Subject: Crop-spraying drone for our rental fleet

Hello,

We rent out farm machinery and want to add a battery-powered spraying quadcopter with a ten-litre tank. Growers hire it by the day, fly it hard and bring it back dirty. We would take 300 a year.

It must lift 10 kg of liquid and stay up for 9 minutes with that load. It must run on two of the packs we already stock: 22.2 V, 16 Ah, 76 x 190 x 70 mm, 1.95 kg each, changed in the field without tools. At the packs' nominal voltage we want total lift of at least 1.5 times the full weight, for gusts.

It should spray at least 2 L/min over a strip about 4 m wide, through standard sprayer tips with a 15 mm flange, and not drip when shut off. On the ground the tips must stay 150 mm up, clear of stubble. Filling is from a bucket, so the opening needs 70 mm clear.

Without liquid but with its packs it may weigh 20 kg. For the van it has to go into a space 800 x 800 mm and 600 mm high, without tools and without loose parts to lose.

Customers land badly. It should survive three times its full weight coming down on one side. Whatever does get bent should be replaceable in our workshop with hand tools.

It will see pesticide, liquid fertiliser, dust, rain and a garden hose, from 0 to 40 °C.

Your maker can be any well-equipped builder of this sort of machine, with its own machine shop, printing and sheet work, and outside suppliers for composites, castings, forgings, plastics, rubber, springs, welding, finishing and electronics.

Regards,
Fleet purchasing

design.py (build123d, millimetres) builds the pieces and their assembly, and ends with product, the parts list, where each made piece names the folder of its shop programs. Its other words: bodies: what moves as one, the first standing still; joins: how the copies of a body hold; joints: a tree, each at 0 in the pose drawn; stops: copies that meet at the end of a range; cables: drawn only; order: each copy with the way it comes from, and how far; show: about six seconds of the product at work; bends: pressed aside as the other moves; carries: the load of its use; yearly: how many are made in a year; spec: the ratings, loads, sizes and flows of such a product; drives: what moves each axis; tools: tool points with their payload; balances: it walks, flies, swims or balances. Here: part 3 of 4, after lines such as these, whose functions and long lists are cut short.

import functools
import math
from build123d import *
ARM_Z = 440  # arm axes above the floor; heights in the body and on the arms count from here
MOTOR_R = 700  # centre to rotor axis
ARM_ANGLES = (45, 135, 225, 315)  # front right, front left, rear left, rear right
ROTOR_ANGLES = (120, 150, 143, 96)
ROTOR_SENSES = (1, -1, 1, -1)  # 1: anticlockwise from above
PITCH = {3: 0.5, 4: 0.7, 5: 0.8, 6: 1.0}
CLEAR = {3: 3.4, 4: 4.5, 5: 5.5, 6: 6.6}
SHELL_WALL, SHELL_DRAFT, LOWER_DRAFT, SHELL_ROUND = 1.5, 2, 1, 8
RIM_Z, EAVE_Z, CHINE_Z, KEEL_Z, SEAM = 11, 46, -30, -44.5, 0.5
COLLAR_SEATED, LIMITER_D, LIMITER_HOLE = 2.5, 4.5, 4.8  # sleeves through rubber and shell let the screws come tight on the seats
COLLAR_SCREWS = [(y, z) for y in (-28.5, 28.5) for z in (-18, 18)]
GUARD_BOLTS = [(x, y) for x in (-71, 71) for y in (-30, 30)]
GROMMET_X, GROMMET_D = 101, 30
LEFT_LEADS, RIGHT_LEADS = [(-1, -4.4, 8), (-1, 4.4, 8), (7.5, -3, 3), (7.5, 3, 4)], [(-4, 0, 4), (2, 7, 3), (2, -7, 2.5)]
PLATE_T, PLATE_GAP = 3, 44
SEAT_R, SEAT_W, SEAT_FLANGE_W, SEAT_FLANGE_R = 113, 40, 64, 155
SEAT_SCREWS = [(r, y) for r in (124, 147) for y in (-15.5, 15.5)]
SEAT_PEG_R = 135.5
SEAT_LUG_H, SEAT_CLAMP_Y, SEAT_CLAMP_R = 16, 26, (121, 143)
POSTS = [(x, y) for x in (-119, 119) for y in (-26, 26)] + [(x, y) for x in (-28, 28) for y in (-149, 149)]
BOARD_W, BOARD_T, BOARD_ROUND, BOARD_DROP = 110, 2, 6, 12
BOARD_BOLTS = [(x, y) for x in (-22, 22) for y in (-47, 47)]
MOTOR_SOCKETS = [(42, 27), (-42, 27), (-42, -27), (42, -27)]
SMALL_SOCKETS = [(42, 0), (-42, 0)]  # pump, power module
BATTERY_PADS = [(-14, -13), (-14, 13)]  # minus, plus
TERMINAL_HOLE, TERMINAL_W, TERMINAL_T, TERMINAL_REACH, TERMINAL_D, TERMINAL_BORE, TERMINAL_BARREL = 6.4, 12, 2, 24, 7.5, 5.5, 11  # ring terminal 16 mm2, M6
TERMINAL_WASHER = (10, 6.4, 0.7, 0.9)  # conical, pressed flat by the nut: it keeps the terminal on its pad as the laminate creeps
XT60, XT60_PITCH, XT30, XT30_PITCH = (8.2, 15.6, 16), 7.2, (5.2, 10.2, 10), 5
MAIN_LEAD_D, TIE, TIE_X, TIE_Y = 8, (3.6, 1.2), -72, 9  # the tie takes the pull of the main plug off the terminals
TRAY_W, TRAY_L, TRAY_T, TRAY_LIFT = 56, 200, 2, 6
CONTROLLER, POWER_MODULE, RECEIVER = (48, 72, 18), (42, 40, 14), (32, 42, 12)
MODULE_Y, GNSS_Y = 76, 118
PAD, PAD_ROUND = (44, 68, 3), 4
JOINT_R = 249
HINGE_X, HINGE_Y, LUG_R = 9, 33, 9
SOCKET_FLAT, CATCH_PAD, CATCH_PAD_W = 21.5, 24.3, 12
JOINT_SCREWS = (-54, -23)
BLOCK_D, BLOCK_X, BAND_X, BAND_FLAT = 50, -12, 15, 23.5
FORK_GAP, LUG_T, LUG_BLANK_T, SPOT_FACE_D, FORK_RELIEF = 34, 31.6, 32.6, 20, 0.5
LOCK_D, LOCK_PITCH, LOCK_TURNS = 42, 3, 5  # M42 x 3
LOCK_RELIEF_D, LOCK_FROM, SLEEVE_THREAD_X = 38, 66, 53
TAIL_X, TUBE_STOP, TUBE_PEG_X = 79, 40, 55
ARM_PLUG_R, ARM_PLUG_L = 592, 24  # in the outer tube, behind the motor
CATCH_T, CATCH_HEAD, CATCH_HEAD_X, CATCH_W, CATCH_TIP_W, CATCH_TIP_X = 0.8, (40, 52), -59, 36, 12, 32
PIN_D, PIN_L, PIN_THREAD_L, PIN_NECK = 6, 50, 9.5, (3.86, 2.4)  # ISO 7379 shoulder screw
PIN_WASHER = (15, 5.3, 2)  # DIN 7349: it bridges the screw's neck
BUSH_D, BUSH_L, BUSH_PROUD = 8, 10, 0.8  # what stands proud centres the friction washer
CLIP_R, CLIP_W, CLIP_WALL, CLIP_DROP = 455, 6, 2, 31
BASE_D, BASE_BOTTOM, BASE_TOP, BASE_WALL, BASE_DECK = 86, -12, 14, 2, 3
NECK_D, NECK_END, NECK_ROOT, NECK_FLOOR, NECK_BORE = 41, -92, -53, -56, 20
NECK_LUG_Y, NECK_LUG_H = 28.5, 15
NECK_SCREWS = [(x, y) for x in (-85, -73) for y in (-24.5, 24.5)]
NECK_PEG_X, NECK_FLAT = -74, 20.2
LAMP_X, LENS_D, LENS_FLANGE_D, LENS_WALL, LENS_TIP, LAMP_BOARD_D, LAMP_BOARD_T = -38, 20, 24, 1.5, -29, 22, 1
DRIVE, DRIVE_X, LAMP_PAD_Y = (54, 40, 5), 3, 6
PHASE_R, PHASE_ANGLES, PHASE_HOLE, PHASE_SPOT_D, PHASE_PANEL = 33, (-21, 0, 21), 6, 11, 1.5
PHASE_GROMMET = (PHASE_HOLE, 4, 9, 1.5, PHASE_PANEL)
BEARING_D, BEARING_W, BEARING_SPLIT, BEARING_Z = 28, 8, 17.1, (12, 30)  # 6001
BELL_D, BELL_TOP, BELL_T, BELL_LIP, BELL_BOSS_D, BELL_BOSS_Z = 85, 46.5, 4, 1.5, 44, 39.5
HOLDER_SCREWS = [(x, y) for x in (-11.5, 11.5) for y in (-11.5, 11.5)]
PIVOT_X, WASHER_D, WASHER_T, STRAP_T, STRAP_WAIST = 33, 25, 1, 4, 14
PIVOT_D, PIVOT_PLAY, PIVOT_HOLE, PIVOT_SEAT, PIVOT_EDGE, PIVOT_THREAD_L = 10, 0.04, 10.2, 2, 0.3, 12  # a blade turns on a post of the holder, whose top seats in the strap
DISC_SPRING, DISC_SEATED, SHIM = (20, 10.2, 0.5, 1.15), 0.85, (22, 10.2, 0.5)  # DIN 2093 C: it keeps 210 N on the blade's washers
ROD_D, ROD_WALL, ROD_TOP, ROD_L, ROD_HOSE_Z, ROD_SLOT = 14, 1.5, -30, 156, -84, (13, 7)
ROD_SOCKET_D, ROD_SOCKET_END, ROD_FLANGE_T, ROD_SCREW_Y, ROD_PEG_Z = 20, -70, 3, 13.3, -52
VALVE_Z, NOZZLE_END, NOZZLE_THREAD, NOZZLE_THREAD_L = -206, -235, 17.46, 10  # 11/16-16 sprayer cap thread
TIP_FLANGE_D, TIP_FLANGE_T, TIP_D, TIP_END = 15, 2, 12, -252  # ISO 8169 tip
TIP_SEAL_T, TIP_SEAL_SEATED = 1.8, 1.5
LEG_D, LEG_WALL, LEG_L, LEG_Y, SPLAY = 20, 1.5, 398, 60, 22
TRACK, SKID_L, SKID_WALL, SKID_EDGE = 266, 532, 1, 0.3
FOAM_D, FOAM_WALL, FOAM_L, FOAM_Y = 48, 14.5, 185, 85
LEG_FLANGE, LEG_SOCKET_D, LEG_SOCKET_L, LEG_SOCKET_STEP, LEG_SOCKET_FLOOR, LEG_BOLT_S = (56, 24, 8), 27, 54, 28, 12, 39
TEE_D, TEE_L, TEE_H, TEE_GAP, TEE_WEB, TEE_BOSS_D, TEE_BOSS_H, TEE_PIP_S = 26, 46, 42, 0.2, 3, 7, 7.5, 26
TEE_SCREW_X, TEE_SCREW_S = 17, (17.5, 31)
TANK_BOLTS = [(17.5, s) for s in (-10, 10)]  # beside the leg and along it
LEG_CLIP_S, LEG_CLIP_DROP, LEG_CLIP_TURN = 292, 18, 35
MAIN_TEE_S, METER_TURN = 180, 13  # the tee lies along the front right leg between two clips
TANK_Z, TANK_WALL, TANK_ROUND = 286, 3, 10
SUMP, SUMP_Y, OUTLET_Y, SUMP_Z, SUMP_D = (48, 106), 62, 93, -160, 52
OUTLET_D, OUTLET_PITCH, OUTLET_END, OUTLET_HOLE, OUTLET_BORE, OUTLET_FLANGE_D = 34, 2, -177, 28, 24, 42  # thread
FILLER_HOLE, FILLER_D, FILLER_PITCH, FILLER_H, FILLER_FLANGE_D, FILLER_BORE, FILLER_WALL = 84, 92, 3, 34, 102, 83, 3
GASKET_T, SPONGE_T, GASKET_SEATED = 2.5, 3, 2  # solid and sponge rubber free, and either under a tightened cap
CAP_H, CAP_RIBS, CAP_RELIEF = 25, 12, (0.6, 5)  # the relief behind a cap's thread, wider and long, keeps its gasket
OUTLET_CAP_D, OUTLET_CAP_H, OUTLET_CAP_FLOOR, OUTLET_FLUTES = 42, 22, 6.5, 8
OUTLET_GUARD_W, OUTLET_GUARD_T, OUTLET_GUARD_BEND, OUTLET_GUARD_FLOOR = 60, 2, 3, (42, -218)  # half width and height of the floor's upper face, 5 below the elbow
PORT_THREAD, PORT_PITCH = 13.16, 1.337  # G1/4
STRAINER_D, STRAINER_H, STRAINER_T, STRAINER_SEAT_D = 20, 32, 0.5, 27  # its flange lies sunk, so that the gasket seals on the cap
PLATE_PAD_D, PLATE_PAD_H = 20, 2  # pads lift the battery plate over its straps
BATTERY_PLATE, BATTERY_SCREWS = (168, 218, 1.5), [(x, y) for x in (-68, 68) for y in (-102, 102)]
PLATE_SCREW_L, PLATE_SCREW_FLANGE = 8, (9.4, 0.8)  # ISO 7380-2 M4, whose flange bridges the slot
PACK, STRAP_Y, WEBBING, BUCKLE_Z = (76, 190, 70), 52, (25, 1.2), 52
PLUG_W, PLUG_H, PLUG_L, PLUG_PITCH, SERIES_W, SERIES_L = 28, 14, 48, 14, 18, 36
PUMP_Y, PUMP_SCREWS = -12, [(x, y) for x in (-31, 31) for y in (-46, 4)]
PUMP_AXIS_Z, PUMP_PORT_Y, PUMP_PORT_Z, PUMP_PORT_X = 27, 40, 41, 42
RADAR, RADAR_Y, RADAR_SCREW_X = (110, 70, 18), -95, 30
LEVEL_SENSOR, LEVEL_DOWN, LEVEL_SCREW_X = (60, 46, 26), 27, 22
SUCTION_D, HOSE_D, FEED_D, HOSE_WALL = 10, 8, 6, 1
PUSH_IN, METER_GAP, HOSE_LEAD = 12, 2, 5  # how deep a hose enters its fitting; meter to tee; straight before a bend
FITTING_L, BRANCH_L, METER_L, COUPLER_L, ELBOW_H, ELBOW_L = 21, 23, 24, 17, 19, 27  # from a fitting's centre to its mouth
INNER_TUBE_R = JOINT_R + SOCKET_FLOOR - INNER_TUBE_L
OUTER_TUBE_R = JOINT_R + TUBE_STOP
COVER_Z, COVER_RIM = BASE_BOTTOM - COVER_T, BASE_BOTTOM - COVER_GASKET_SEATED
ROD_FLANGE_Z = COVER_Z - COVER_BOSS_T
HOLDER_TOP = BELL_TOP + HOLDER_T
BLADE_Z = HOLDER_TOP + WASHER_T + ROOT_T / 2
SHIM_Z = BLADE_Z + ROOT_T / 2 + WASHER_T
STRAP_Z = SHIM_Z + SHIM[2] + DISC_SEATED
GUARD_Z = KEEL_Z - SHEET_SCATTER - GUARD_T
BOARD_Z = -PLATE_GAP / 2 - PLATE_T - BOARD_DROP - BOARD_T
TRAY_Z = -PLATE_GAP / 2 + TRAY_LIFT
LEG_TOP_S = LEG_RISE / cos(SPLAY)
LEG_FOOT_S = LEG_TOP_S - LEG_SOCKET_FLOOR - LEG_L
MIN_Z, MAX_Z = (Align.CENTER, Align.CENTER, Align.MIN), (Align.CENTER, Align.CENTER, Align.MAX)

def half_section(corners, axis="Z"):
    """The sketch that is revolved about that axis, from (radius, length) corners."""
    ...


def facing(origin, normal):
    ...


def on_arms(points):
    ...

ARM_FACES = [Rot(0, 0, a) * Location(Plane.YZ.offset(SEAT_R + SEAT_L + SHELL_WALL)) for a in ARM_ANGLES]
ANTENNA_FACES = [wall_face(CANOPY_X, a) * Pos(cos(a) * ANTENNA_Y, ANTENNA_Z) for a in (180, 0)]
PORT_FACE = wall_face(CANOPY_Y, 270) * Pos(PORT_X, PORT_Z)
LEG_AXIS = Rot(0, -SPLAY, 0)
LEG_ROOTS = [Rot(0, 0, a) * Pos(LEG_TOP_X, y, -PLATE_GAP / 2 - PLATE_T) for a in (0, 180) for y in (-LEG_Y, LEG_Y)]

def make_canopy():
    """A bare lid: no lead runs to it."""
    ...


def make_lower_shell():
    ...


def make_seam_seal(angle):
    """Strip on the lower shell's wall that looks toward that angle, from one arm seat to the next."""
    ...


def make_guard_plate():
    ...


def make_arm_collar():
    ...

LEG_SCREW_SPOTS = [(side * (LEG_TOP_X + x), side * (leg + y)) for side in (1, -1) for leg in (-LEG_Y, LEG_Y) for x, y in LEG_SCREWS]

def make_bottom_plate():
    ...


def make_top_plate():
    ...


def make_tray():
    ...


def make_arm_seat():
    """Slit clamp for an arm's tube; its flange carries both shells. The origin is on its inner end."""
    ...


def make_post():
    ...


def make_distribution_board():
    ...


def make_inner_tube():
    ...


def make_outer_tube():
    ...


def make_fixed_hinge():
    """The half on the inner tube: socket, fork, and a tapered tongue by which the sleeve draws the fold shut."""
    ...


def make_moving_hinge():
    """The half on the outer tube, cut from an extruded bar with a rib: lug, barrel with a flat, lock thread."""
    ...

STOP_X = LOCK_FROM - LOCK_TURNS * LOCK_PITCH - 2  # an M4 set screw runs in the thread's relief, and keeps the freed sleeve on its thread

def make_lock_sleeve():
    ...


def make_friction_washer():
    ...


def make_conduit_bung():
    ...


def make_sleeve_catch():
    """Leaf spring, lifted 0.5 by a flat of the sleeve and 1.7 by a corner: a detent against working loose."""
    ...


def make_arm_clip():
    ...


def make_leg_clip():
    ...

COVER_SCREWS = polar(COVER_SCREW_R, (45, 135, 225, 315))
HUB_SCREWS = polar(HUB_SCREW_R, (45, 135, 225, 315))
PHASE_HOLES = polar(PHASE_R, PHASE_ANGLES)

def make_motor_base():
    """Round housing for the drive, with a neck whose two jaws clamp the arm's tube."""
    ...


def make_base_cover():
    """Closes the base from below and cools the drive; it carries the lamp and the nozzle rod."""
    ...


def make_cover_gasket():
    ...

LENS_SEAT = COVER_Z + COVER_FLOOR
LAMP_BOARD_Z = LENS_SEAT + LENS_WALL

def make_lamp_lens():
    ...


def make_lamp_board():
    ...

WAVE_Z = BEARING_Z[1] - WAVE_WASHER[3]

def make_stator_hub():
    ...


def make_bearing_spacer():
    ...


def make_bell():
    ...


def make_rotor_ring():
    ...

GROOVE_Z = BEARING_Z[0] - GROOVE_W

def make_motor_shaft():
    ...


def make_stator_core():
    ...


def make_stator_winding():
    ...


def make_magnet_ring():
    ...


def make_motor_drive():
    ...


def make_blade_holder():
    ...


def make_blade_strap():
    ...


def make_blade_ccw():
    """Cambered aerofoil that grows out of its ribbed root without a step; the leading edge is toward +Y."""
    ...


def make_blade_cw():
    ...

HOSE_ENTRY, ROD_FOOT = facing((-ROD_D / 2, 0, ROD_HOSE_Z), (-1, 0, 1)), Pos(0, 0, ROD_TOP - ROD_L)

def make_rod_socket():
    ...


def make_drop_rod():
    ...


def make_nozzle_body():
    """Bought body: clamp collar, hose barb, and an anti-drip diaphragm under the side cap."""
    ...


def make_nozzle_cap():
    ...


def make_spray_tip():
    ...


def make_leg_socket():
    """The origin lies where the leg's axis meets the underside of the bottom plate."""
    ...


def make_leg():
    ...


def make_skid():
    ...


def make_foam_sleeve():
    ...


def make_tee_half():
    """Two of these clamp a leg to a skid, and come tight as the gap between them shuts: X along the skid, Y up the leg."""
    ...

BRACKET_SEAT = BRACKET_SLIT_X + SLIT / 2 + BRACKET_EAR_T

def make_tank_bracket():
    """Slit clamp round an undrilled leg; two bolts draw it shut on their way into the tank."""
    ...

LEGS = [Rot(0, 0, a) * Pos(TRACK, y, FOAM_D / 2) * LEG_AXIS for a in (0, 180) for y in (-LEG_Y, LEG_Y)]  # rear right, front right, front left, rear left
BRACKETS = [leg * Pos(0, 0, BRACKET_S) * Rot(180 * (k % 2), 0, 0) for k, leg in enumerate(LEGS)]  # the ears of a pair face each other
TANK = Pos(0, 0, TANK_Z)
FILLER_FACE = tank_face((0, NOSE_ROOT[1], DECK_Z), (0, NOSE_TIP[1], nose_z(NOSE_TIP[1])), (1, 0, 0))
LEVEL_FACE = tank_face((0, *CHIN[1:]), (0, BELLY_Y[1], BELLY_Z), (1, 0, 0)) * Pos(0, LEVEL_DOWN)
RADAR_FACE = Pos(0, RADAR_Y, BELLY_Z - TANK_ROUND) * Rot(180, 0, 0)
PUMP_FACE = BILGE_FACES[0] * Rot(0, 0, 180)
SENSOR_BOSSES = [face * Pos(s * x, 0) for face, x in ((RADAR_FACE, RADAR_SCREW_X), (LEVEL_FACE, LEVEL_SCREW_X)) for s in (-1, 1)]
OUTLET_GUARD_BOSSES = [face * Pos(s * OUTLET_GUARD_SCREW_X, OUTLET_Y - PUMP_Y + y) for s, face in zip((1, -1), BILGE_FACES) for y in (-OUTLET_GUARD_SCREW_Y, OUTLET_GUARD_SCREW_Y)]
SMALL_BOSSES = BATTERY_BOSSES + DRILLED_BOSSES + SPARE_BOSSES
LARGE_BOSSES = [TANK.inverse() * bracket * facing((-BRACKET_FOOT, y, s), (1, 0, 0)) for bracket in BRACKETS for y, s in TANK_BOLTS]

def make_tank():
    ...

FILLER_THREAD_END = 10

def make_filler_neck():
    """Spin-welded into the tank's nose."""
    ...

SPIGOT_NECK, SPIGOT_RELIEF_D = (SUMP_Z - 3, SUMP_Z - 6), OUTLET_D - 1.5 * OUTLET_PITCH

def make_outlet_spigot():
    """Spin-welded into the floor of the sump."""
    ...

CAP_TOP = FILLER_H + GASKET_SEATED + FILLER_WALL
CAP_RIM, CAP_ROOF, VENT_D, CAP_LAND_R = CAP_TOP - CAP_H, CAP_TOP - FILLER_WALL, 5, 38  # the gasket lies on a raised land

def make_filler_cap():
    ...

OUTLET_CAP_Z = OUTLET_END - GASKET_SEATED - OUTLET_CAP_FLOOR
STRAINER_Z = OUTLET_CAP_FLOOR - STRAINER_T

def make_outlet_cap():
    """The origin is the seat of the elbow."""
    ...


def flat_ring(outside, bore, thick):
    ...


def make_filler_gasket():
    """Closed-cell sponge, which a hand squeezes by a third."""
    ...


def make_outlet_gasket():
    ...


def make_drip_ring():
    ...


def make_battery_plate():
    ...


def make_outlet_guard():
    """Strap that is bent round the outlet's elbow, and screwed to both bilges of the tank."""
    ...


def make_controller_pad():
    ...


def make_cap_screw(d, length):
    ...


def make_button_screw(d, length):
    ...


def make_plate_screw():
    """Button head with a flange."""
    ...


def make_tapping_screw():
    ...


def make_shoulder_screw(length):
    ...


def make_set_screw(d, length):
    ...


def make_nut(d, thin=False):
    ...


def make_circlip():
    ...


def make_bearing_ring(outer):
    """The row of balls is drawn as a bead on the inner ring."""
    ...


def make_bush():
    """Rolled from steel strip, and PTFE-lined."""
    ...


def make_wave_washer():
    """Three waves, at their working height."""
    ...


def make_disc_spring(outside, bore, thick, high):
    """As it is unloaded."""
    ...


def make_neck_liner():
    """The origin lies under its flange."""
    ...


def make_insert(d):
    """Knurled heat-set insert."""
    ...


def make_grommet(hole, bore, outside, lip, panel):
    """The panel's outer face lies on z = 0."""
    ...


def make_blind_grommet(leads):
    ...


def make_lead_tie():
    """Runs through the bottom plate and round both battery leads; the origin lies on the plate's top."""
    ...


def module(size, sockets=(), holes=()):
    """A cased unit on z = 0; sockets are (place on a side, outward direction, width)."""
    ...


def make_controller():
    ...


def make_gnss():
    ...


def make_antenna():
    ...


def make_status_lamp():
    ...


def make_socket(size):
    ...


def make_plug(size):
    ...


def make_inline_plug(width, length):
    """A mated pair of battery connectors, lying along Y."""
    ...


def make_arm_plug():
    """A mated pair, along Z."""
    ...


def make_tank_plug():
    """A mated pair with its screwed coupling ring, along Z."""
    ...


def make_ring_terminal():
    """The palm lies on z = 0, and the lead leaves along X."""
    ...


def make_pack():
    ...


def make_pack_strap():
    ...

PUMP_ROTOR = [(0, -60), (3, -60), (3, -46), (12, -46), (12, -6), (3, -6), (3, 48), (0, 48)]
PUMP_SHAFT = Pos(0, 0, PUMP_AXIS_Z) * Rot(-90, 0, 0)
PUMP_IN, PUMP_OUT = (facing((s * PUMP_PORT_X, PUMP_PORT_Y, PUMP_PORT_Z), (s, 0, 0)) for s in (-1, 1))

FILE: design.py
def make_pump():
    with BuildPart() as pump:
        with BuildSketch():
            with Locations((0, sum(y for _, y in PUMP_SCREWS) / 4)):
                RectangleRounded(76, 66, 7)
            with Locations(*PUMP_SCREWS):
                Circle(CLEAR[4] / 2, mode=Mode.SUBTRACT)
        extrude(amount=3)
        with Locations((0, -24, 3)):
            Box(26, 54, 8, align=MIN_Z)
        with Locations(PUMP_SHAFT * Pos(0, 0, -61)):  # motor
            Cylinder(22, 78, align=MIN_Z)
        with BuildSketch(Plane.XY.offset(3)):  # head
            with Locations((0, PUMP_PORT_Y - 2)):
                RectangleRounded(52, 48, 8)
        extrude(amount=49)
        with Locations((0, PUMP_PORT_Y - 2, 52)):
            Cylinder(13, 3, align=MIN_Z)
            with GridLocations(38, 34, 2, 2):
                Cylinder(3, 1.6, align=MIN_Z)
        with Locations((0, PUMP_PORT_Y, PUMP_PORT_Z)):  # push-in ports
            Cylinder(8, 2 * PUMP_PORT_X, rotation=(0, 90, 0))
        for mouth, hose in ((PUMP_IN, SUCTION_D), (PUMP_OUT, HOSE_D)):
            with Locations(mouth):
                CounterBoreHole(3, hose / 2, PUSH_IN, PUMP_PORT_X)
        add(PUMP_SHAFT * revolve(half_section([(0, -62), (3.02, -62), (3.02, -48), (12.5, -48), (12.5, -4), (3.02, -4), (3.02, 28), (9, 28), (9, 42), (3.02, 42), (3.02, 48), (0, 48)]),
                                 Axis.Z, mode=Mode.PRIVATE), mode=Mode.SUBTRACT)
    return pump.part


def make_pump_rotor():
    with BuildPart() as rotor:
        revolve(half_section(PUMP_ROTOR), Axis.Z)
        with Locations((1.2, 0, 35)):  # the eccentric that works the diaphragm
            Cylinder(7, 8)
    return rotor.part


def push_in(length, hose):
    """Half section of a push-in port, with its release collar."""
    r = hose / 2
    return [(r - 1, 0), (r + 2.2, 0), (r + 2.2, length - 15), (r + 3.4, length - 13), (r + 3.4, length - 3), (r + 1.5, length - 3), (r + 1.5, length - 1.5), (r + 3.2, length - 1.5),
            (r + 3.2, length), (r, length), (r, length - PUSH_IN), (r - 1, length - PUSH_IN)]


def fitting(ports):
    """Straight push-in fitting; each port is (direction, length, hose)."""
    with BuildPart() as part:
        for way, length, hose in ports:
            add(facing((0, 0, 0), way) * revolve(half_section(push_in(length, hose)), Axis.Z, mode=Mode.PRIVATE))
    return part.part


def make_hose_tee():
    with BuildPart() as tee:
        add(fitting([((0, s, 0), FITTING_L, HOSE_D) for s in (-1, 1)]))
        add(facing((0, 0, -7), (0, 0, -1)) * revolve(half_section(push_in(BRANCH_L - 7, HOSE_D)), Axis.Z, mode=Mode.PRIVATE))
        Box(13, 11, 15)
        Cylinder(HOSE_D / 2 - 1, FITTING_L, rotation=(90, 0, 0), mode=Mode.SUBTRACT)
        Cylinder(HOSE_D / 2 - 1.2, FITTING_L, align=MAX_Z, mode=Mode.SUBTRACT)
    return tee.part


def make_coupler():
    return fitting([((-1, 0, 0), COUPLER_L, HOSE_D), ((1, 0, 0), COUPLER_L, FEED_D)])


def make_flow_meter():
    with BuildPart() as meter:
        add(fitting([((0, s, 0), METER_L, HOSE_D) for s in (-1, 1)]))
        Cylinder(11, 22)
        Cylinder(HOSE_D / 2 - 1, 30, rotation=(90, 0, 0), mode=Mode.SUBTRACT)
    return meter.part


def make_elbow():
    with BuildPart() as elbow:
        Cylinder(PORT_THREAD / 2, 6, align=MAX_Z)
        with BuildSketch():
            RegularPolygon(8, 6, major_radius=False)
        extrude(amount=5.5)
        Cylinder(7.5, ELBOW_H + 7.5, align=MIN_Z)
        add(facing((0, 0, ELBOW_H), (1, 0, 0)) * revolve(half_section(push_in(ELBOW_L, SUCTION_D)), Axis.Z, mode=Mode.PRIVATE))
        with Locations((0, 0, ELBOW_H + 3.5)):
            Cylinder(3.5, 40, align=MAX_Z, mode=Mode.SUBTRACT)
        with Locations(facing((0, 0, ELBOW_H), (1, 0, 0))):
            Cylinder(3.4, ELBOW_L, align=MIN_Z, mode=Mode.SUBTRACT)
    return elbow.part


def make_vent_valve():
    """Duckbill that lets air in and no liquid out; its flange lies on the cap."""
    with BuildPart() as valve:
        body = VENT_D / 2 + 0.12
        revolve(half_section([(1.5, 0.8), (4, 0.8), (4, 0), (body, 0), (body, -6), (0.8, -11), (0.15, -11), (1.5, -6)]), Axis.Z)
    return valve.part


def make_strainer():
    with BuildPart() as strainer:
        bore, flange = STRAINER_D / 2 - STRAINER_T, STRAINER_SEAT_D / 2 - 0.2
        revolve(half_section([(bore, 0), (flange, 0), (flange, STRAINER_T), (STRAINER_D / 2, STRAINER_T), (STRAINER_D / 2, STRAINER_H), (0, STRAINER_H),
                              (0, STRAINER_H - STRAINER_T), (bore, STRAINER_H - STRAINER_T)]), Axis.Z)
        with Locations(*[Rot(0, 0, a) * Pos(0, 0, z) for a in (0, 60, 120) for z in range(6, STRAINER_H, 7)]):  # its mesh is drawn as slots
            Box(STRAINER_D + 2, 7, 4.5, mode=Mode.SUBTRACT)
    return strainer.part


# ---- Where the copies lie
BODY = Pos(0, 0, ARM_Z)
ARMS = [BODY * Rot(0, 0, a) for a in ARM_ANGLES]
JOINTS = [arm * Pos(JOINT_R, 0, 0) for arm in ARMS]
MOTORS = [arm * Pos(MOTOR_R, 0, 0) for arm in ARMS]
ROTORS = [Pos(motor.position) * Rot(0, 0, a) for motor, a in zip(MOTORS, ROTOR_ANGLES)]
PIVOTS = [rotor * Rot(0, 0, a) * Pos(PIVOT_X, 0, 0) for rotor in ROTORS for a in (0, 180)]
COLLARS = [BODY * face for face in ARM_FACES]
LEG_TOPS = [BODY * root for root in LEG_ROOTS]
TEE_HALVES = [leg * Location(Plane((0, 0, 0), x_dir=(0, s, 0), z_dir=(s, 0, 0))) for leg in LEGS for s in (1, -1)]
SKIDS = [Rot(0, 0, a) * Pos(TRACK, 0, FOAM_D / 2) * LEG_AXIS * Rot(90, 0, 0) for a in (0, 180)]
FLIP, ALONG = Rot(180, 0, 0), Rot(0, 90, 0)
UNDER, OVER = ARM_Z - PLATE_GAP / 2 - PLATE_T, ARM_Z + PLATE_GAP / 2 + PLATE_T  # outer faces of the two plates
BOARD_TOP, TRAY_TOP = ARM_Z + BOARD_Z + BOARD_T, ARM_Z + TRAY_Z + TRAY_T
SHELL_SPACER_L = UNDER - ARM_Z - KEEL_Z - SHELL_WALL
PLATE_Z = TANK_Z + PLATE_PAD_H
PACK_Z = PLATE_Z + BATTERY_PLATE[2]
FILLER = TANK * FILLER_FACE
OUTLET = TANK * Pos(0, OUTLET_Y, OUTLET_CAP_Z)
ELBOW = OUTLET * Rot(0, 0, -42) * FLIP
PUMP, RADAR_AT, LEVEL_AT = (TANK * face for face in (PUMP_FACE, RADAR_FACE, LEVEL_FACE))
COUPLER = Pos(-46, 0, -53) * Rot(0, 35, 0)
RISERS = [leg * Rot(0, 0, s * LEG_CLIP_TURN) for leg, s in zip(LEGS[1:3], (-1, 1))]
LEG_CLIPS = [*[riser * Pos(0, 0, LEG_CLIP_S) for riser in RISERS], *[RISERS[0] * Pos(0, 0, MAIN_TEE_S + s * (FITTING_L + CLIP_W)) for s in (1, -1)]]
LEG_EYES = [clip * Pos(LEG_CLIP_DROP, 0, 0) for clip in LEG_CLIPS]
MAIN_TEE = RISERS[0] * Pos(LEG_CLIP_DROP, 0, MAIN_TEE_S) * Rot(0, 0, LEG_CLIP_TURN - METER_TURN) * Location(Plane((0, 0, 0), x_dir=(-1, 0, 0), z_dir=(0, 1, 0)))
METER = MAIN_TEE * Location(Plane((0, 0, -BRANCH_L - METER_GAP - METER_L), x_dir=(-1, 0, 0), z_dir=(0, 1, 0)))
GROMMETS = [BODY * Location(Plane((s * GROMMET_X, 0, KEEL_Z), x_dir=(s, 0, 0), z_dir=(0, 0, -1))) for s in (1, -1)]
TANK_PLUGS = [Pos(s * 128, y, 342) * Rot(0, -s * SPLAY, 0) for s, y in ((1, 8), (1, -12), (-1, 6), (-1, -8))]  # pump, flow meter, radar, level sensor
SIDE_TEES = [Pos(s * 170, eye.position.Y, 372) for s, eye in zip((1, -1), LEG_EYES)]
MAIN_PLUG, SERIES_PLUG = Pos(-174, -22, 322) * Rot(0, 90, 0), Pos(-6, -128, TANK_Z + PLUG_H / 2 + 0.75) * Rot(0, 0, 90)


# ---- Hoses, as they lie
def route(stations):
    """Points and directions along a hose or cable. A station is a point, or a list of a point and its direction."""
    stations = [s if isinstance(s, list) else [s] for s in stations]
    points = [Vector(s[0]) for s in stations]
    chords = [(b - a).normalized() for a, b in zip(points, points[1:])]
    return [(point, (Vector(s[1]) if len(s) > 1 else a + b).normalized()) for s, point, a, b in zip(stations, points, chords[:1] + chords, chords + chords[-1:])]


def straight(place, start, end):
    ends = [(place * Pos(point)).position for point in (start, end)]
    return [[point, ends[1] - ends[0]] for point in ends]


def port(place, mouth, outward=None):
    """The floor of a fitting's socket, and a point just outside its mouth."""
    outward = Vector(outward or mouth).normalized()
    return place, Vector(mouth) - outward * PUSH_IN, Vector(mouth) + outward * 0.5


def out_of(*where):
    return straight(*port(*where))


def into(*where):
    place, floor, mouth = port(*where)
    return straight(place, mouth, floor)


def hose(d, *stations):
    stations = route(stations)
    with BuildPart() as tube:
        for (a, leaves), (b, arrives) in zip(stations, stations[1:]):
            with BuildSketch(Plane(a, z_dir=leaves)):
                Circle(d / 2)
                Circle(d / 2 - HOSE_WALL, mode=Mode.SUBTRACT)
            reach = (b - a).length
            if leaves.get_angle(arrives) + leaves.get_angle(b - a) < 0.01:
                extrude(amount=reach)
            else:
                sweep(path=Edge.make_bezier(a, a + leaves * reach / 2.7, b - arrives * reach / 2.7, b))
    return tube.part


def make_suction_hose():
    return hose(SUCTION_D, *out_of(ELBOW, (ELBOW_L, 0, ELBOW_H), (1, 0, 0)), (42, 30, 95), (50, -20, 113), *into(PUMP * PUMP_IN, (0, 0, 0), (0, 0, 1)))


def make_pump_hose():
    """One easy bend of four diameters' radius, straight where it enters both fittings."""
    return hose(HOSE_D, *straight(PUMP * PUMP_OUT, (0, 0, -PUSH_IN), (0, 0, HOSE_LEAD)), *straight(METER, (0, -METER_L - HOSE_LEAD, 0), (0, PUSH_IN - METER_L, 0)))


def make_meter_hose():
    return hose(HOSE_D, *straight(METER, (0, METER_L - PUSH_IN, 0), (0, METER_L + METER_GAP + PUSH_IN, 0)))


def riser(side):
    """Past the tank's bracket, through the leg's clip, and into the tee below the arms."""
    return *straight(LEG_EYES[side], (0, 0, -46), (0, 0, CLIP_W)), *into(SIDE_TEES[side], (0, 0, -BRANCH_L))


def make_right_hose():
    return hose(HOSE_D, *out_of(MAIN_TEE, (0, FITTING_L, 0)), *riser(0))


def make_left_hose():
    sag = [(228, 12, 112), (190, -35, 96), (125, -50, 88), (60, -58, 89), (5, -35, 103), (-35, 12, 125), (-78, 36, 154), (-128, 40, 186), (-180, 42, 216)]
    return hose(HOSE_D, *straight(MAIN_TEE, (0, PUSH_IN - FITTING_L, 0), (0, -FITTING_L - 2 * CLIP_W, 0)), *sag, *riser(1))


def make_nozzle_hose():
    """Enters the rod by its side, and runs down inside it to the nozzle's barb."""
    return hose(FEED_D, *out_of(COUPLER, (COUPLER_L, 0, 0)), *straight(HOSE_ENTRY, (0, 0, 4), (0, 0, -4)), [(2, 0, ROD_HOSE_Z - 21), (0, 0, -1)],
                *straight(Pos(), (0, 0, ROD_HOSE_Z - 55), (0, 0, ROD_TOP - ROD_L + 1)))


if __name__ == "__main__":
    seat, post, collar, antenna, terminal = make_arm_seat(), make_post(), make_arm_collar(), make_antenna(), make_ring_terminal()
    inner_tube, outer_tube, fixed_hinge, moving_hinge = make_inner_tube(), make_outer_tube(), make_fixed_hinge(), make_moving_hinge()
    sleeve, catch, pin, bush, friction_washer, arm_clip = make_lock_sleeve(), make_sleeve_catch(), make_shoulder_screw(PIN_L), make_bush(), make_friction_washer(), make_arm_clip()
    base, cover, lens, lamp_board, drive = make_motor_base(), make_base_cover(), make_lamp_lens(), make_lamp_board(), make_motor_drive()
    hub, core, winding, bell, yoke, magnets = make_stator_hub(), make_stator_core(), make_stator_winding(), make_bell(), make_rotor_ring(), make_magnet_ring()
    shaft, circlip, pin_washer, bung, arm_plug = make_motor_shaft(), make_circlip(), flat_ring(*PIN_WASHER), make_conduit_bung(), make_arm_plug()
    cover_gasket, spacer, wave_washer, disc_spring, shim = make_cover_gasket(), make_bearing_spacer(), make_wave_washer(), make_disc_spring(*DISC_SPRING), flat_ring(*SHIM)
    phase_grommet, liner, limiter = make_grommet(*PHASE_GROMMET), make_neck_liner(), flat_ring(LIMITER_D, 3.2, SHELL_WALL + COLLAR_SEATED)
    inner_ring, outer_ring = make_bearing_ring(outer=False), make_bearing_ring(outer=True)
    holder, strap, blade_ccw, blade_cw, washer = make_blade_holder(), make_blade_strap(), make_blade_ccw(), make_blade_cw(), flat_ring(WASHER_D, PIVOT_HOLE, WASHER_T)
    rod_socket, rod, nozzle, nozzle_cap, tip = make_rod_socket(), make_drop_rod(), make_nozzle_body(), make_nozzle_cap(), make_spray_tip()
    tip_seal, coupler, hose_tee, feed_hose = flat_ring(TIP_FLANGE_D + 0.6, 7, TIP_SEAL_T), make_coupler(), make_hose_tee(), make_nozzle_hose()
    leg_socket, leg, skid, foam, tee_half, tapping = make_leg_socket(), make_leg(), make_skid(), make_foam_sleeve(), make_tee_half(), make_tapping_screw()
    bracket, leg_clip, small_insert, large_insert, pack, pack_strap = make_tank_bracket(), make_leg_clip(), make_insert(4), make_insert(5), make_pack(), make_pack_strap()
    side_seal, tank_plug, plate_screw, terminal_washer = make_seam_seal(0), make_tank_plug(), make_plate_screw(), make_disc_spring(*TERMINAL_WASHER)
    board_spacer, tray_spacer, shell_spacer = (flat_ring(6, 3.2, length) for length in (BOARD_DROP, TRAY_LIFT, SHELL_SPACER_L))
    motor_socket, motor_plug, small_socket, small_plug = make_socket(XT60), make_plug(XT60), make_socket(XT30), make_plug(XT30)
    cap, button, nut, set_screw = make_cap_screw, make_button_screw, make_nut, make_set_screw
    assembly = Compound(children=[
        Pos(0, 0, UNDER) * make_bottom_plate(),  # Bottom plate-1
        Pos(0, 0, OVER - PLATE_T) * make_top_plate(),  # Top plate-1
        *[arm * Pos(SEAT_R, 0, 0) * seat for arm in ARMS],  # Arm seat

        *[Pos(x, y, UNDER) * FLIP * button(4, 10) for x, y in on_arms(SEAT_SCREWS)],  # Seat screw
        *[Pos(x, y, OVER) * button(4, 10) for x, y in on_arms([*SEAT_SCREWS, (SEAT_PEG_R, 0)])],  # Top plate screw
        *[arm * Pos(r, SEAT_CLAMP_Y, SEAT_LUG_H / 2) * cap(4, 16) for arm in ARMS for r in SEAT_CLAMP_R],  # Seat clamp screw
        *[Pos(x, y, UNDER + PLATE_T) * post for x, y in POSTS],  # Post
        *[Pos(x, y, z) * turn * button(3, 10) for z, turn in ((UNDER, FLIP), (OVER, Rot())) for x, y in POSTS],  # Post screw
        BODY * Pos(0, 0, BOARD_Z) * make_distribution_board(),  # Distribution board-1
        *[Pos(x, y, BOARD_TOP) * Rot(0, 0, 180) * terminal for x, y in BATTERY_PADS],  # Ring terminal
        *[Pos(x, y, BOARD_TOP - BOARD_T) * FLIP * button(6, 12) for x, y in BATTERY_PADS],  # Terminal bolt
        *[Pos(x, y, BOARD_TOP + TERMINAL_T) * terminal_washer for x, y in BATTERY_PADS],  # Terminal washer
        *[Pos(x, y, BOARD_TOP + TERMINAL_T + TERMINAL_WASHER[2]) * nut(6) for x, y in BATTERY_PADS],  # Terminal nut
        Pos(TIE_X, 0, UNDER + PLATE_T) * make_lead_tie(),  # Lead tie-1
        *[Pos(x, y, BOARD_TOP) * motor_socket for x, y in MOTOR_SOCKETS],  # Motor socket
        *[Pos(x, y, BOARD_TOP + XT60[2]) * motor_plug for x, y in MOTOR_SOCKETS],  # Motor plug
        *[Pos(x, y, BOARD_TOP) * small_socket for x, y in SMALL_SOCKETS],  # Small socket
        *[Pos(x, y, BOARD_TOP + XT30[2]) * small_plug for x, y in SMALL_SOCKETS],  # Small plug
        *[Pos(x, y, BOARD_TOP) * board_spacer for x, y in BOARD_BOLTS],  # Board spacer
        *[Pos(x, y, UNDER + PLATE_T) * tray_spacer for x, y in BOARD_BOLTS],  # Tray spacer
        BODY * Pos(0, 0, TRAY_Z) * make_tray(),  # Tray-1
        *[BODY * Pos(x, y, BOARD_Z) * FLIP * button(3, 30) for x, y in BOARD_BOLTS],  # Board bolt
        *[Pos(x, y, TRAY_TOP) * nut(3) for x, y in BOARD_BOLTS],  # Board nut
        Pos(0, 0, TRAY_TOP) * make_controller_pad(),  # Controller pad-1
        Pos(0, 0, TRAY_TOP + PAD[2]) * make_controller(),  # Flight controller-1
        Pos(0, -MODULE_Y, TRAY_TOP) * module(POWER_MODULE),  # Power module-1
        Pos(0, MODULE_Y, TRAY_TOP) * module(RECEIVER),  # Receiver-1
        Pos(0, GNSS_Y, OVER) * make_gnss(),  # Satellite unit-1
        BODY * make_lower_shell(),  # Lower shell-1
        GROMMETS[0] * make_blind_grommet(RIGHT_LEADS),  # Right grommet-1
        GROMMETS[1] * make_blind_grommet(LEFT_LEADS),  # Left grommet-1
        *[BODY * Rot(0, 0, a) * side_seal for a in (0, 180)],  # Side seal
        BODY * make_seam_seal(90),  # Front seal-1
        BODY * make_seam_seal(270),  # Rear seal-1
        BODY * Pos(0, 0, GUARD_Z) * make_guard_plate(),  # Guard plate-1
        *[Pos(x, y, UNDER - SHELL_SPACER_L) * shell_spacer for x, y in GUARD_BOLTS],  # Shell spacer
        *[BODY * Pos(x, y, GUARD_Z) * FLIP * button(3, 30) for x, y in GUARD_BOLTS],  # Guard bolt
        *[Pos(x, y, UNDER + PLATE_T) * nut(3) for x, y in GUARD_BOLTS],  # Guard nut
        BODY * make_canopy(),  # Canopy-1
        *[BODY * face * antenna for face in ANTENNA_FACES],  # Antenna
        *[BODY * face * Pos(0, 0, -SHELL_WALL) * FLIP * nut(6, thin=True) for face in ANTENNA_FACES],  # Antenna nut
        BODY * PORT_FACE * Pos(0, 0, -SHELL_WALL) * make_status_lamp(),  # Status lamp-1
        *[place * collar for place in COLLARS],  # Arm collar
        *[place * Pos(y, z, -SHELL_WALL) * limiter for place in COLLARS for y, z in COLLAR_SCREWS],  # Collar sleeve
        *[place * Pos(y, z, COLLAR_SEATED) * button(3, 10) for place in COLLARS for y, z in COLLAR_SCREWS],  # Collar screw
        *[arm * Pos(INNER_TUBE_R, 0, 0) * ALONG * inner_tube for arm in ARMS],  # Inner tube
        *[arm * Pos(INNER_TUBE_R, 0, 0) * ALONG * bung for arm in ARMS],  # Conduit bung
        *[joint * fixed_hinge for joint in JOINTS],  # Fixed hinge
        *[joint * facing((x, SOCKET_FLAT, 0), (0, 1, 0)) * button(4, 6) for joint in JOINTS for x in JOINT_SCREWS],  # Joint screw
        *[joint * Pos(0, -CATCH_PAD, 0) * Rot(90, 0, 0) * catch for joint in JOINTS],  # Sleeve catch
        *[joint * facing((x, -CATCH_PAD - CATCH_T, 0), (0, -1, 0)) * button(4, 10) for joint in JOINTS for x in JOINT_SCREWS],  # Catch screw
        *[joint * moving_hinge for joint in JOINTS],  # Moving hinge
        *[joint * Pos(HINGE_X, HINGE_Y, 0) * turn * Pos(0, 0, LUG_T / 2 + BUSH_PROUD - BUSH_L) * bush for joint in JOINTS for turn in (Rot(), FLIP)],  # Hinge bush
        *[joint * Pos(HINGE_X, HINGE_Y, 0) * turn * Pos(0, 0, LUG_T / 2) * friction_washer for joint in JOINTS for turn in (Rot(), FLIP)],  # Friction washer
        *[joint * Pos(HINGE_X, HINGE_Y, BLOCK_D / 2) * pin for joint in JOINTS],  # Hinge pin
        *[joint * Pos(HINGE_X, HINGE_Y, -BLOCK_D / 2) * FLIP * pin_washer for joint in JOINTS],  # Hinge washer
        *[joint * Pos(HINGE_X, HINGE_Y, -BLOCK_D / 2 - PIN_WASHER[2]) * FLIP * nut(5) for joint in JOINTS],  # Hinge nut
        *[joint * sleeve for joint in JOINTS],  # Lock sleeve
        *[joint * Pos(STOP_X, 0, LOCK_RELIEF_D / 2 + 6.4) * set_screw(4, 6) for joint in JOINTS],  # Sleeve stop screw
        *[joint * turn * Pos(TUBE_PEG_X, 0, LOCK_RELIEF_D / 2) * set_screw(3, 3) for joint in JOINTS for turn in (Rot(), FLIP)],  # Tube peg screw
        *[arm * Pos(ARM_PLUG_R, 0, 0) * ALONG * arm_plug for arm in ARMS],  # Arm plug
        *[arm * Pos(OUTER_TUBE_R, 0, 0) * ALONG * outer_tube for arm in ARMS],  # Outer tube
        *[arm * Pos(CLIP_R, 0, 0) * ALONG * arm_clip for arm in ARMS],  # Arm clip
        *[motor * base for motor in MOTORS],  # Motor base
        *[motor * Pos(x, y, BASE_TOP - BASE_DECK + PHASE_PANEL) * phase_grommet for motor in MOTORS for x, y in PHASE_HOLES],  # Phase grommet
        *[motor * Pos(NECK_FLOOR, 0, 0) * liner for motor in MOTORS],  # Neck liner
        *[motor * Pos(x, y, NECK_LUG_H / 2) * cap(3, 14) for motor in MOTORS for x, y in NECK_SCREWS],  # Neck screw
        *[motor * Pos(NECK_PEG_X, 0, NECK_FLAT) * button(4, 5) for motor in MOTORS],  # Neck peg screw
        *[motor * cover for motor in MOTORS],  # Base cover
        *[motor * Pos(0, 0, COVER_RIM) * cover_gasket for motor in MOTORS],  # Cover gasket
        *[motor * Pos(x, y, COVER_Z) * FLIP * button(3, 14) for motor in MOTORS for x, y in COVER_SCREWS],  # Cover screw
        *[motor * Pos(DRIVE_X, 0, LENS_SEAT) * drive for motor in MOTORS],  # Motor drive
        *[motor * Pos(LAMP_X, 0, 0) * lens for motor in MOTORS[:2]],  # Front lens
        *[motor * Pos(LAMP_X, 0, 0) * lens for motor in MOTORS[2:]],  # Rear lens
        *[motor * Pos(LAMP_X, 0, LAMP_BOARD_Z + LAMP_BOARD_T) * FLIP * lamp_board for motor in MOTORS],  # Lamp board
        *[motor * hub for motor in MOTORS],  # Stator hub
        *[motor * Pos(x, y, BASE_TOP - BASE_DECK) * FLIP * cap(4, 12) for motor in MOTORS for x, y in HUB_SCREWS],  # Hub screw
        *[motor * core for motor in MOTORS],  # Stator core
        *[motor * winding for motor in MOTORS],  # Stator winding
        *[motor * Pos(0, 0, z) * outer_ring for motor in MOTORS for z in BEARING_Z],  # Bearing outer ring
        *[rotor * Pos(0, 0, z) * inner_ring for rotor in ROTORS for z in BEARING_Z],  # Bearing inner ring
        *[motor * Pos(0, 0, WAVE_Z) * wave_washer for motor in MOTORS],  # Wave washer
        *[rotor * spacer for rotor in ROTORS],  # Bearing spacer
        *[rotor * shaft for rotor in ROTORS],  # Motor shaft
        *[rotor * Pos(0, 0, GROOVE_Z) * circlip for rotor in ROTORS],  # Circlip
        *[rotor * bell for rotor in ROTORS],  # Bell
        *[rotor * yoke for rotor in ROTORS],  # Rotor ring
        *[rotor * magnets for rotor in ROTORS],  # Magnet ring
        *[rotor * Pos(0, 0, BELL_TOP) * holder for rotor in ROTORS],  # Blade holder
        *[rotor * Pos(x, y, HOLDER_TOP) * cap(4, 14) for rotor in ROTORS for x, y in HOLDER_SCREWS],  # Holder screw
        *[pivot * Pos(0, 0, z) * washer for pivot in PIVOTS for z in (HOLDER_TOP, SHIM_Z - WASHER_T)],  # Blade washer
        *[pivot * Pos(0, 0, BLADE_Z) * blade_ccw for k, pivot in enumerate(PIVOTS) if ROTOR_SENSES[k // 2] > 0],  # Blade CCW
        *[pivot * Pos(0, 0, BLADE_Z) * blade_cw for k, pivot in enumerate(PIVOTS) if ROTOR_SENSES[k // 2] < 0],  # Blade CW
        *[rotor * Pos(0, 0, STRAP_Z) * strap for rotor in ROTORS],  # Blade strap
        *[pivot * Pos(0, 0, STRAP_Z + STRAP_T) * button(5, 12) for pivot in PIVOTS],  # Blade bolt
        *[pivot * Pos(0, 0, SHIM_Z) * shim for pivot in PIVOTS],  # Blade shim
        *[pivot * Pos(0, 0, SHIM_Z + SHIM[2]) * disc_spring for pivot in PIVOTS],  # Disc spring
        *[motor * rod_socket for motor in MOTORS],  # Rod socket
        *[motor * Pos(0, s * ROD_SCREW_Y, ROD_FLANGE_Z - ROD_FLANGE_T) * FLIP * cap(3, 8) for motor in MOTORS for s in (-1, 1)],  # Rod screw
        *[motor * facing((-ROD_SOCKET_D / 2 - 0.5, 0, ROD_PEG_Z), (-1, 0, 0)) * set_screw(4, 5) for motor in MOTORS],  # Rod peg screw
        *[motor * ROD_FOOT * rod for motor in MOTORS],  # Drop rod
        *[motor * nozzle for motor in MOTORS],  # Nozzle body
        *[motor * Pos(0, 0, NOZZLE_END - TIP_SEAL_SEATED) * tip_seal for motor in MOTORS],  # Tip seal
        *[motor * tip for motor in MOTORS],  # Spray tip
        *[motor * nozzle_cap for motor in MOTORS],  # Nozzle cap
        *[motor * COUPLER * coupler for motor in MOTORS],  # Hose coupler
        *[motor * feed_hose for motor in MOTORS],  # Nozzle hose
        *[place * leg_socket for place in LEG_TOPS],  # Leg socket
        *[Pos(x, y, UNDER + PLATE_T) * cap(4, 10) for x, y in LEG_SCREW_SPOTS],  # Leg socket screw
        *[place * Pos(0, 0, LEG_FOOT_S) * leg for place in LEGS],  # Leg
        *[place * facing((0, LEG_FLANGE[1] / 2, LEG_TOP_S - LEG_BOLT_S), (0, 1, 0)) * button(4, 30) for place in LEGS],  # Leg bolt
        *[place * facing((0, -LEG_FLANGE[1] / 2, LEG_TOP_S - LEG_BOLT_S), (0, -1, 0)) * nut(4) for place in LEGS],  # Leg nut
        *[place * leg_clip for place in LEG_CLIPS],  # Leg clip
        *[place * bracket for place in BRACKETS],  # Tank bracket
        *[place * facing((BRACKET_SEAT, y, s), (1, 0, 0)) * cap(5, 25) for place in BRACKETS for y, s in TANK_BOLTS],  # Tank bolt
        *[place * tee_half for place in TEE_HALVES],  # Tee half
        *[place * Pos(TEE_SCREW_X, s, TEE_GAP / 2 + TEE_WEB) * tapping for place in TEE_HALVES for s in TEE_SCREW_S],  # Tee screw
        *[place * Pos(0, 0, -SKID_L / 2) * skid for place in SKIDS],  # Skid
        *[place * Pos(0, 0, z) * foam for place in SKIDS for z in (FOAM_Y, -FOAM_Y - FOAM_L)],  # Foam sleeve
        TANK * make_tank(),  # Tank-1
        *[TANK * place * small_insert for place in SMALL_BOSSES],  # Small insert
        *[TANK * place * large_insert for place in LARGE_BOSSES],  # Large insert
        FILLER * make_filler_neck(),  # Filler neck-1
        FILLER * Pos(0, 0, FILLER_WALL) * make_drip_ring(),  # Drip ring-1
        FILLER * Pos(0, 0, CAP_ROOF - GASKET_T) * make_filler_gasket(),  # Filler gasket-1
        FILLER * make_filler_cap(),  # Filler cap-1
        FILLER * Pos(0, 0, CAP_TOP) * make_vent_valve(),  # Vent valve-1
        TANK * Pos(0, OUTLET_Y, 0) * make_outlet_spigot(),  # Outlet spigot-1
        OUTLET * make_outlet_cap(),  # Outlet cap-1
        OUTLET * Pos(0, 0, OUTLET_CAP_FLOOR) * make_outlet_gasket(),  # Outlet gasket-1
        OUTLET * Pos(0, 0, STRAINER_Z) * make_strainer(),  # Strainer-1
        ELBOW * make_elbow(),  # Outlet elbow-1
        TANK * make_outlet_guard(),  # Outlet guard-1
        *[TANK * place * Pos(0, 0, OUTLET_GUARD_T) * button(4, 10) for place in OUTLET_GUARD_BOSSES],  # Outlet guard screw
        Pos(0, 0, PLATE_Z) * make_battery_plate(),  # Battery plate-1
        *[Pos(x, y, PACK_Z) * plate_screw for x, y in BATTERY_SCREWS],  # Battery plate screw
        *[Pos(s * (PACK[0] + 1) / 2, 0, PACK_Z) * pack for s in (1, -1)],  # Battery pack
        *[Pos(0, s * STRAP_Y, PLATE_Z) * pack_strap for s in (1, -1)],  # Battery strap
        MAIN_PLUG * make_inline_plug(PLUG_W, PLUG_L),  # Main plug-1
        SERIES_PLUG * make_inline_plug(SERIES_W, SERIES_L),  # Series plug-1
        *[place * tank_plug for place in TANK_PLUGS],  # Tank plug
        PUMP * make_pump(),  # Pump-1
        PUMP * PUMP_SHAFT * make_pump_rotor(),  # Pump rotor-1
        *[PUMP * Pos(x, y, 3) * button(4, 10) for x, y in PUMP_SCREWS],  # Pump screw
        METER * make_flow_meter(),  # Flow meter-1
        *[place * hose_tee for place in (MAIN_TEE, *SIDE_TEES)],  # Hose tee
        make_suction_hose(),  # Suction hose-1
        make_pump_hose(),  # Pump hose-1
        make_meter_hose(),  # Meter hose-1
        make_right_hose(),  # Right hose-1
        make_left_hose(),  # Left hose-1
        RADAR_AT * module(RADAR, holes=[(s * RADAR_SCREW_X, 0) for s in (-1, 1)]),  # Terrain radar-1
        LEVEL_AT * module(LEVEL_SENSOR, holes=[(s * LEVEL_SCREW_X, 0) for s in (-1, 1)]),  # Level sensor-1
        *[TANK * place * Pos(0, 0, 4) * cap(4, 10) for place in SENSOR_BOSSES],  # Sensor screw
    ])


# ---- The product
ALUMINIUM, LAMINATE, BLACK, ORANGE, WHITE = "aluminium 6061-T6", "phenolic laminate", "#1f2023 anodised", "#f47b20 plastic", "#f1f0e6 plastic"
FOUR = range(4)


def made(name, material, finish, **more):
    return {name: {"folder": name.lower().replace(" ", "_"), "material": material, "finish": finish, **more}}


def bought(name, what, material, finish, grams, **more):
    return {name: {"bought": what, "material": material, "finish": finish, "grams": grams, **more}}


def stainless(what, *names):
    return {name: {"bought": what, "material": "stainless steel 304", "finish": "stainless steel"} for name in names}


def thread(male, d, pitch, start, end, axis=2):
    return {"male": male, "d": d, "pitch": pitch, **{key: [v * (k == axis) for k in range(3)] for key, v in (("from", start), ("to", end))}}


def shoulder_thread(length):
    return [thread(True, 5, PITCH[5], -length - PIN_NECK[1], -length - PIN_THREAD_L)]


def copies(name, count, first=1):
    return [f"{name}-{k}" for k in range(first, first + count)]


def of(k, *names):
    """The copies that belong to arm or leg k; a name with a count has so many on each."""
    return [copy for name, count in (n if isinstance(n, tuple) else (n, 1) for n in names) for copy in copies(name, count, k * count + 1)]


def blade(j):
    return f"Blade {'CCW' if ROTOR_SENSES[j // 2] > 0 else 'CW'}-{j // 4 * 2 + j % 2 + 1}"


def lens_of(k):
    return f"{'Front' if k < 2 else 'Rear'} lens-{k % 2 + 1}"


def at(place, x=0.0, y=0.0, z=0.0):
    return [round(v, 3) for v in (place * Pos(x, y, z)).position]


def way(place, x=0.0, y=0.0, z=0.0):
    return [round(v, 5) for v in ((place * Pos(x, y, z)).position - place.position).normalized()]


# Screws in tapped metal are set with medium threadlocker, and all nuts but the antennas' have nylon inserts.
PIECES = {
    **made("Bottom plate", LAMINATE, "black plastic"), **made("Top plate", LAMINATE, "black plastic"), **made("Tray", LAMINATE, "black plastic"),
    **made("Arm seat", ALUMINIUM, BLACK), **made("Post", ALUMINIUM, BLACK),
    **made("Canopy", "ASA", ORANGE), **made("Lower shell", "ASA", ORANGE), **made("Guard plate", LAMINATE, "black plastic"),
    **made("Arm collar", "rubber EPDM", "black rubber"), **made("Controller pad", "foam", "dark grey foam"),
    **made("Distribution board", "FR4", "green"), **made("Lamp board", "FR4", "white"),
    **made("Inner tube", ALUMINIUM, BLACK), **made("Outer tube", ALUMINIUM, BLACK), **made("Fixed hinge", ALUMINIUM, BLACK),
    **made("Moving hinge", ALUMINIUM, BLACK, threads=[thread(True, LOCK_D, LOCK_PITCH, LOCK_FROM, TAIL_X, 0)]),
    **made("Lock sleeve", ALUMINIUM, BLACK, threads=[thread(False, LOCK_D, LOCK_PITCH, SLEEVE_THREAD_X, TAIL_X, 0)]),
    **made("Sleeve catch", "stainless spring steel 301", "blackened steel", flexible=True),
    **made("Friction washer", "rubber EPDM", "black rubber"), **made("Conduit bung", "rubber EPDM", "black rubber"), **made("Cover gasket", "rubber EPDM", "black rubber"),
    **made("Arm clip", "TPU", "black rubber"), **made("Leg clip", "TPU", "black rubber"),
    **made("Motor base", ALUMINIUM, BLACK), **made("Base cover", ALUMINIUM, BLACK), **made("Stator hub", ALUMINIUM, BLACK), **made("Bell", ALUMINIUM, BLACK),
    **made("Rotor ring", "mild steel S235", "black paint"), **made("Motor shaft", "stainless steel 303", "stainless steel"), **made("Bearing spacer", ALUMINIUM, "aluminium"),
    "Front lens": {"folder": "lamp_lens", "material": "PC", "finish": "#f0504a plastic"}, "Rear lens": {"folder": "lamp_lens", "material": "PC", "finish": "#58e070 plastic"},
    **made("Blade holder", "aluminium 7075-T6", BLACK), **made("Blade strap", "aluminium 7075-T6", BLACK),
    **made("Blade CCW", "PA6-GF30", "#26272a plastic"), **made("Blade CW", "PA6-GF30", "#26272a plastic"),
    **made("Rod socket", ALUMINIUM, BLACK), **made("Drop rod", ALUMINIUM, BLACK),
    **made("Leg socket", ALUMINIUM, BLACK), **made("Leg", ALUMINIUM, BLACK), **made("Skid", ALUMINIUM, BLACK), **made("Tank bracket", "aluminium 6063-T6", BLACK),
    **made("Tee half", "PA6-GF30", "black plastic"), **made("Foam sleeve", "foam", "#2b2b2d foam"),
    **made("Tank", "HDPE", WHITE),
    **made("Filler neck", "HDPE", WHITE, threads=[thread(True, FILLER_D, FILLER_PITCH, FILLER_THREAD_END, FILLER_H)]),
    **made("Outlet spigot", "HDPE", WHITE, threads=[thread(True, OUTLET_D, OUTLET_PITCH, OUTLET_END, SPIGOT_NECK[1])]),
    **made("Filler cap", "PP", "black plastic", threads=[thread(False, FILLER_D, FILLER_PITCH, CAP_RIM, CAP_ROOF - CAP_RELIEF[1])]),
    **made("Outlet cap", "acetal (POM)", "black plastic",
           threads=[thread(False, OUTLET_D, OUTLET_PITCH, OUTLET_CAP_FLOOR + CAP_RELIEF[1], OUTLET_CAP_H), thread(False, PORT_THREAD, PORT_PITCH, 0, STRAINER_Z)]),
    **made("Filler gasket", "foam", "black foam"), **made("Outlet gasket", "rubber EPDM", "black rubber"), **made("Drip ring", "rubber EPDM", "black rubber"),
    **made("Battery plate", "aluminium 5052-H32", BLACK), **made("Outlet guard", "aluminium 5052-H32", BLACK),
    **stainless("ISO7380 M4x10", "Seat screw", "Top plate screw", "Catch screw", "Pump screw", "Outlet guard screw"),
    **bought("Battery plate screw", "flanged button head screw M4 x 8, ISO 7380-2, A2", "stainless steel 304", "stainless steel", 1.4, threads=[thread(True, 4, PITCH[4], 0, -PLATE_SCREW_L)]),
    **stainless("ISO7380 M5x12", "Blade bolt"), **stainless("ISO7380 M6x12", "Terminal bolt"), **stainless("ISO7040 M6", "Terminal nut"),
    **stainless("ISO7380 M4x5", "Neck peg screw"), **stainless("ISO7380 M4x6", "Joint screw"), **stainless("ISO7380 M4x30", "Leg bolt"),
    **stainless("ISO7380 M3x10", "Post screw", "Collar screw"), **stainless("ISO7380 M3x14", "Cover screw"), **stainless("ISO7380 M3x30", "Board bolt", "Guard bolt"),
    **stainless("ISO4762 M3x8", "Rod screw"), **stainless("ISO4762 M3x14", "Neck screw"), **stainless("ISO4762 M4x10", "Leg socket screw", "Sensor screw"),
    **stainless("ISO4762 M4x12", "Hub screw"), **stainless("ISO4762 M4x16", "Seat clamp screw"), **stainless("ISO4762 M4x14", "Holder screw"), **stainless("ISO4762 M5x25", "Tank bolt"),
    **stainless("ISO10511 M3", "Board nut", "Guard nut"), **stainless("ISO10511 M4", "Leg nut"), **stainless("ISO7040 M5", "Hinge nut"), **stainless("ISO4035 M6", "Antenna nut"),
    **stainless("ISO4026 M4x5", "Rod peg screw"), **stainless("TAPPING 2.9x9.5", "Tee screw"), **stainless("ISO4026 M3x3", "Tube peg screw"), **stainless("ISO4026 M4x6", "Sleeve stop screw"),
    "Bearing outer ring": {"bought": "BEARING 6001", "grams": 15}, "Bearing inner ring": {"bought": "BEARING 6001", "grams": 7},  # sealed, C3 clearance, 22 g in all
    **bought("Circlip", "shaft circlip DIN 471 12 x 1, groove 11.5 x 1.1", "stainless spring steel 301", "stainless steel", 0.5, flexible=True),
    **bought("Hinge pin", "shoulder screw 6 x 50, M5, ISO 7379, 12.9, zinc flake coated", "alloy steel 12.9", "zinc steel", 15, threads=shoulder_thread(PIN_L)),
    **bought("Wave washer", "wave spring washer for bearing 6001, 27.6 x 23 x 0.3, 40 N", "spring steel", "bright steel", 0.431, flexible=True),
    **bought("Disc spring", "stainless disc spring DIN 2093 C, 20 x 10.2 x 0.5, 254 N", "stainless spring steel 301", "stainless steel", 0.91, flexible=True),
    **bought("Blade shim", "stainless shim washer 10.2 x 22 x 0.5", "stainless steel 304", "stainless steel", 1.2),
    **bought("Hinge washer", "stainless thick washer DIN 7349, 5.3 x 15 x 2", "stainless steel 304", "stainless steel", 2.4),
    **bought("Hinge bush", "wrapped composite bush 6 x 8 x 10", "mild steel strip with sintered bronze and PTFE lining", "tin-plated steel", 1.65),
    **bought("Blade washer", "PTFE washer 10.2 x 25 x 1", "PTFE", "dark grey plastic", 0.9),
    **bought("Board spacer", "aluminium round spacer M3 x 12, plain, outside 6", "aluminium", "aluminium", 0.7),
    **bought("Tray spacer", "aluminium round spacer M3 x 6, plain, outside 6", "aluminium", "aluminium", 0.3),
    **bought("Shell spacer", "aluminium round spacer M3 x 18, plain, outside 6", "aluminium", "aluminium", 1),
    **bought("Collar sleeve", "stainless spacer sleeve 3.2 x 4.5 x 4", "stainless steel 304", "stainless steel", 0.28),
    **bought("Phase grommet", "rubber grommet for a 6 mm hole, 6 x 4, 1.5 mm panel", "rubber", "black rubber", 0.23, flexible=True),
    **bought("Neck liner", "flanged nylon bush 18 x 20 x 12, flange 26 x 1", "PA6", "white plastic", 1.1),
    **bought("Lead tie", "cable tie 3.6 x 140, nylon, 180 N", "PA6", "black plastic", 0.4, flexible=True),
    **{name: {"bought": "rubber grommet, blind, for a 30 mm hole, 30 x 24, 1.5 mm panel", "material": "rubber", "finish": "black rubber", "grams": 4.5, "flexible": True}
       for name in ("Right grommet", "Left grommet")},
    **{name: {"bought": "EPDM sealing strip 12 x 1, self-adhesive on half its width, cut to length", "material": "rubber EPDM", "finish": "black rubber"}
       for name in ("Side seal", "Front seal", "Rear seal")},
    "Small insert": {"bought": "INSERT M4x8"}, "Large insert": {"bought": "INSERT M5x12"},
    **bought("Stator core", "wound outrunner stator 76 x 18, 36 slots, 100 KV, 55 A peak", "electrical steel M270-35A", "dark grey paint", 205),
    **bought("Stator winding", "wound outrunner stator 76 x 18, 36 slots, 100 KV, 55 A peak", "copper", "copper", 115),
    **bought("Magnet ring", "rotor magnet set, 42 poles, N45SH, 82 x 77 x 18", "neodymium", "nickel", 72),
    **bought("Motor drive", "potted FOC speed controller 12S, 80 A, with 5 V lamp output", "aluminium", "#1c3b2a plastic", 75),
    **bought("Flight controller", "agricultural flight controller with IMU and barometer, 5 V 3 W", "aluminium", "dark grey paint", 85),
    **bought("Power module", "power module 60 V to 5 V 3 A and 12 V 2 A, with voltage sensing", "aluminium", "dark grey paint", 42),
    **bought("Receiver", "radio receiver 2.4 GHz, two antennas, 5 V 0.5 W", "ABS", "black plastic", 17),
    **bought("Satellite unit", "GNSS receiver with compass, 5 V 0.6 W", "ABS", "black plastic", 40),
    **bought("Status lamp", "status LED module with USB port, 5 V 1 W", "PC", "#7a4a30 plastic", 10),
    **bought("Antenna", "rod antenna 2.4 GHz, bulkhead mount M6", "TPE", "black plastic", 9, threads=[thread(True, 6, 1, 0, -8)]),
    **bought("Motor socket", "XT60 socket for boards, 60 A", "PA6", "yellow plastic", 3.5), **bought("Motor plug", "XT60 plug, 60 A", "PA6", "yellow plastic", 3.5),
    **bought("Small socket", "XT30 socket for boards, 15 A", "PA6", "yellow plastic", 1), **bought("Small plug", "XT30 plug, 15 A", "PA6", "yellow plastic", 1),
    **bought("Main plug", "anti-spark battery plug, two 10 mm contacts, mated pair, 250 A", "PA6", "#b02a24 plastic", 55),
    **bought("Series plug", "battery plug, one 10 mm contact, mated pair, 250 A", "PA6", "#f08a30 plastic", 26),
    **bought("Ring terminal", "bare ring terminal 16 mm2, M6", "copper, tinned", "tin", 4.9),
    **bought("Terminal washer", "stainless conical spring washer for M6, Schnorr type S, 6.4 x 10 x 0.7", "stainless spring steel 301", "stainless steel", 0.25, flexible=True),  # drawn without its serrations
    **bought("Arm plug", "XT60 plug with a signal contact, mated pair, 60 A", "PA6", "yellow plastic", 7),
    **bought("Tank plug", "in-line circular plug and socket, 4 pins, IP67, 3 A", "PA6", "black plastic", 6),
    **bought("Battery pack", "lithium polymer pack 6S 22.2 V 16 Ah 20 C, with protection board and thermistor", "lithium polymer", "#1b2f38 plastic", 1950),
    **bought("Battery strap", "hook-and-loop battery strap 25 mm, with buckle", "fabric", "black fabric", 14),
    **bought("Pump", "diaphragm pump with brushless motor 48 V 60 W and drive, 5 L/min, 3.5 bar, IP67", "PA6-GF30", "black plastic", 310),
    **bought("Pump rotor", "diaphragm pump with brushless motor 48 V 60 W and drive, 5 L/min, 3.5 bar, IP67", "steel", "steel", 80),
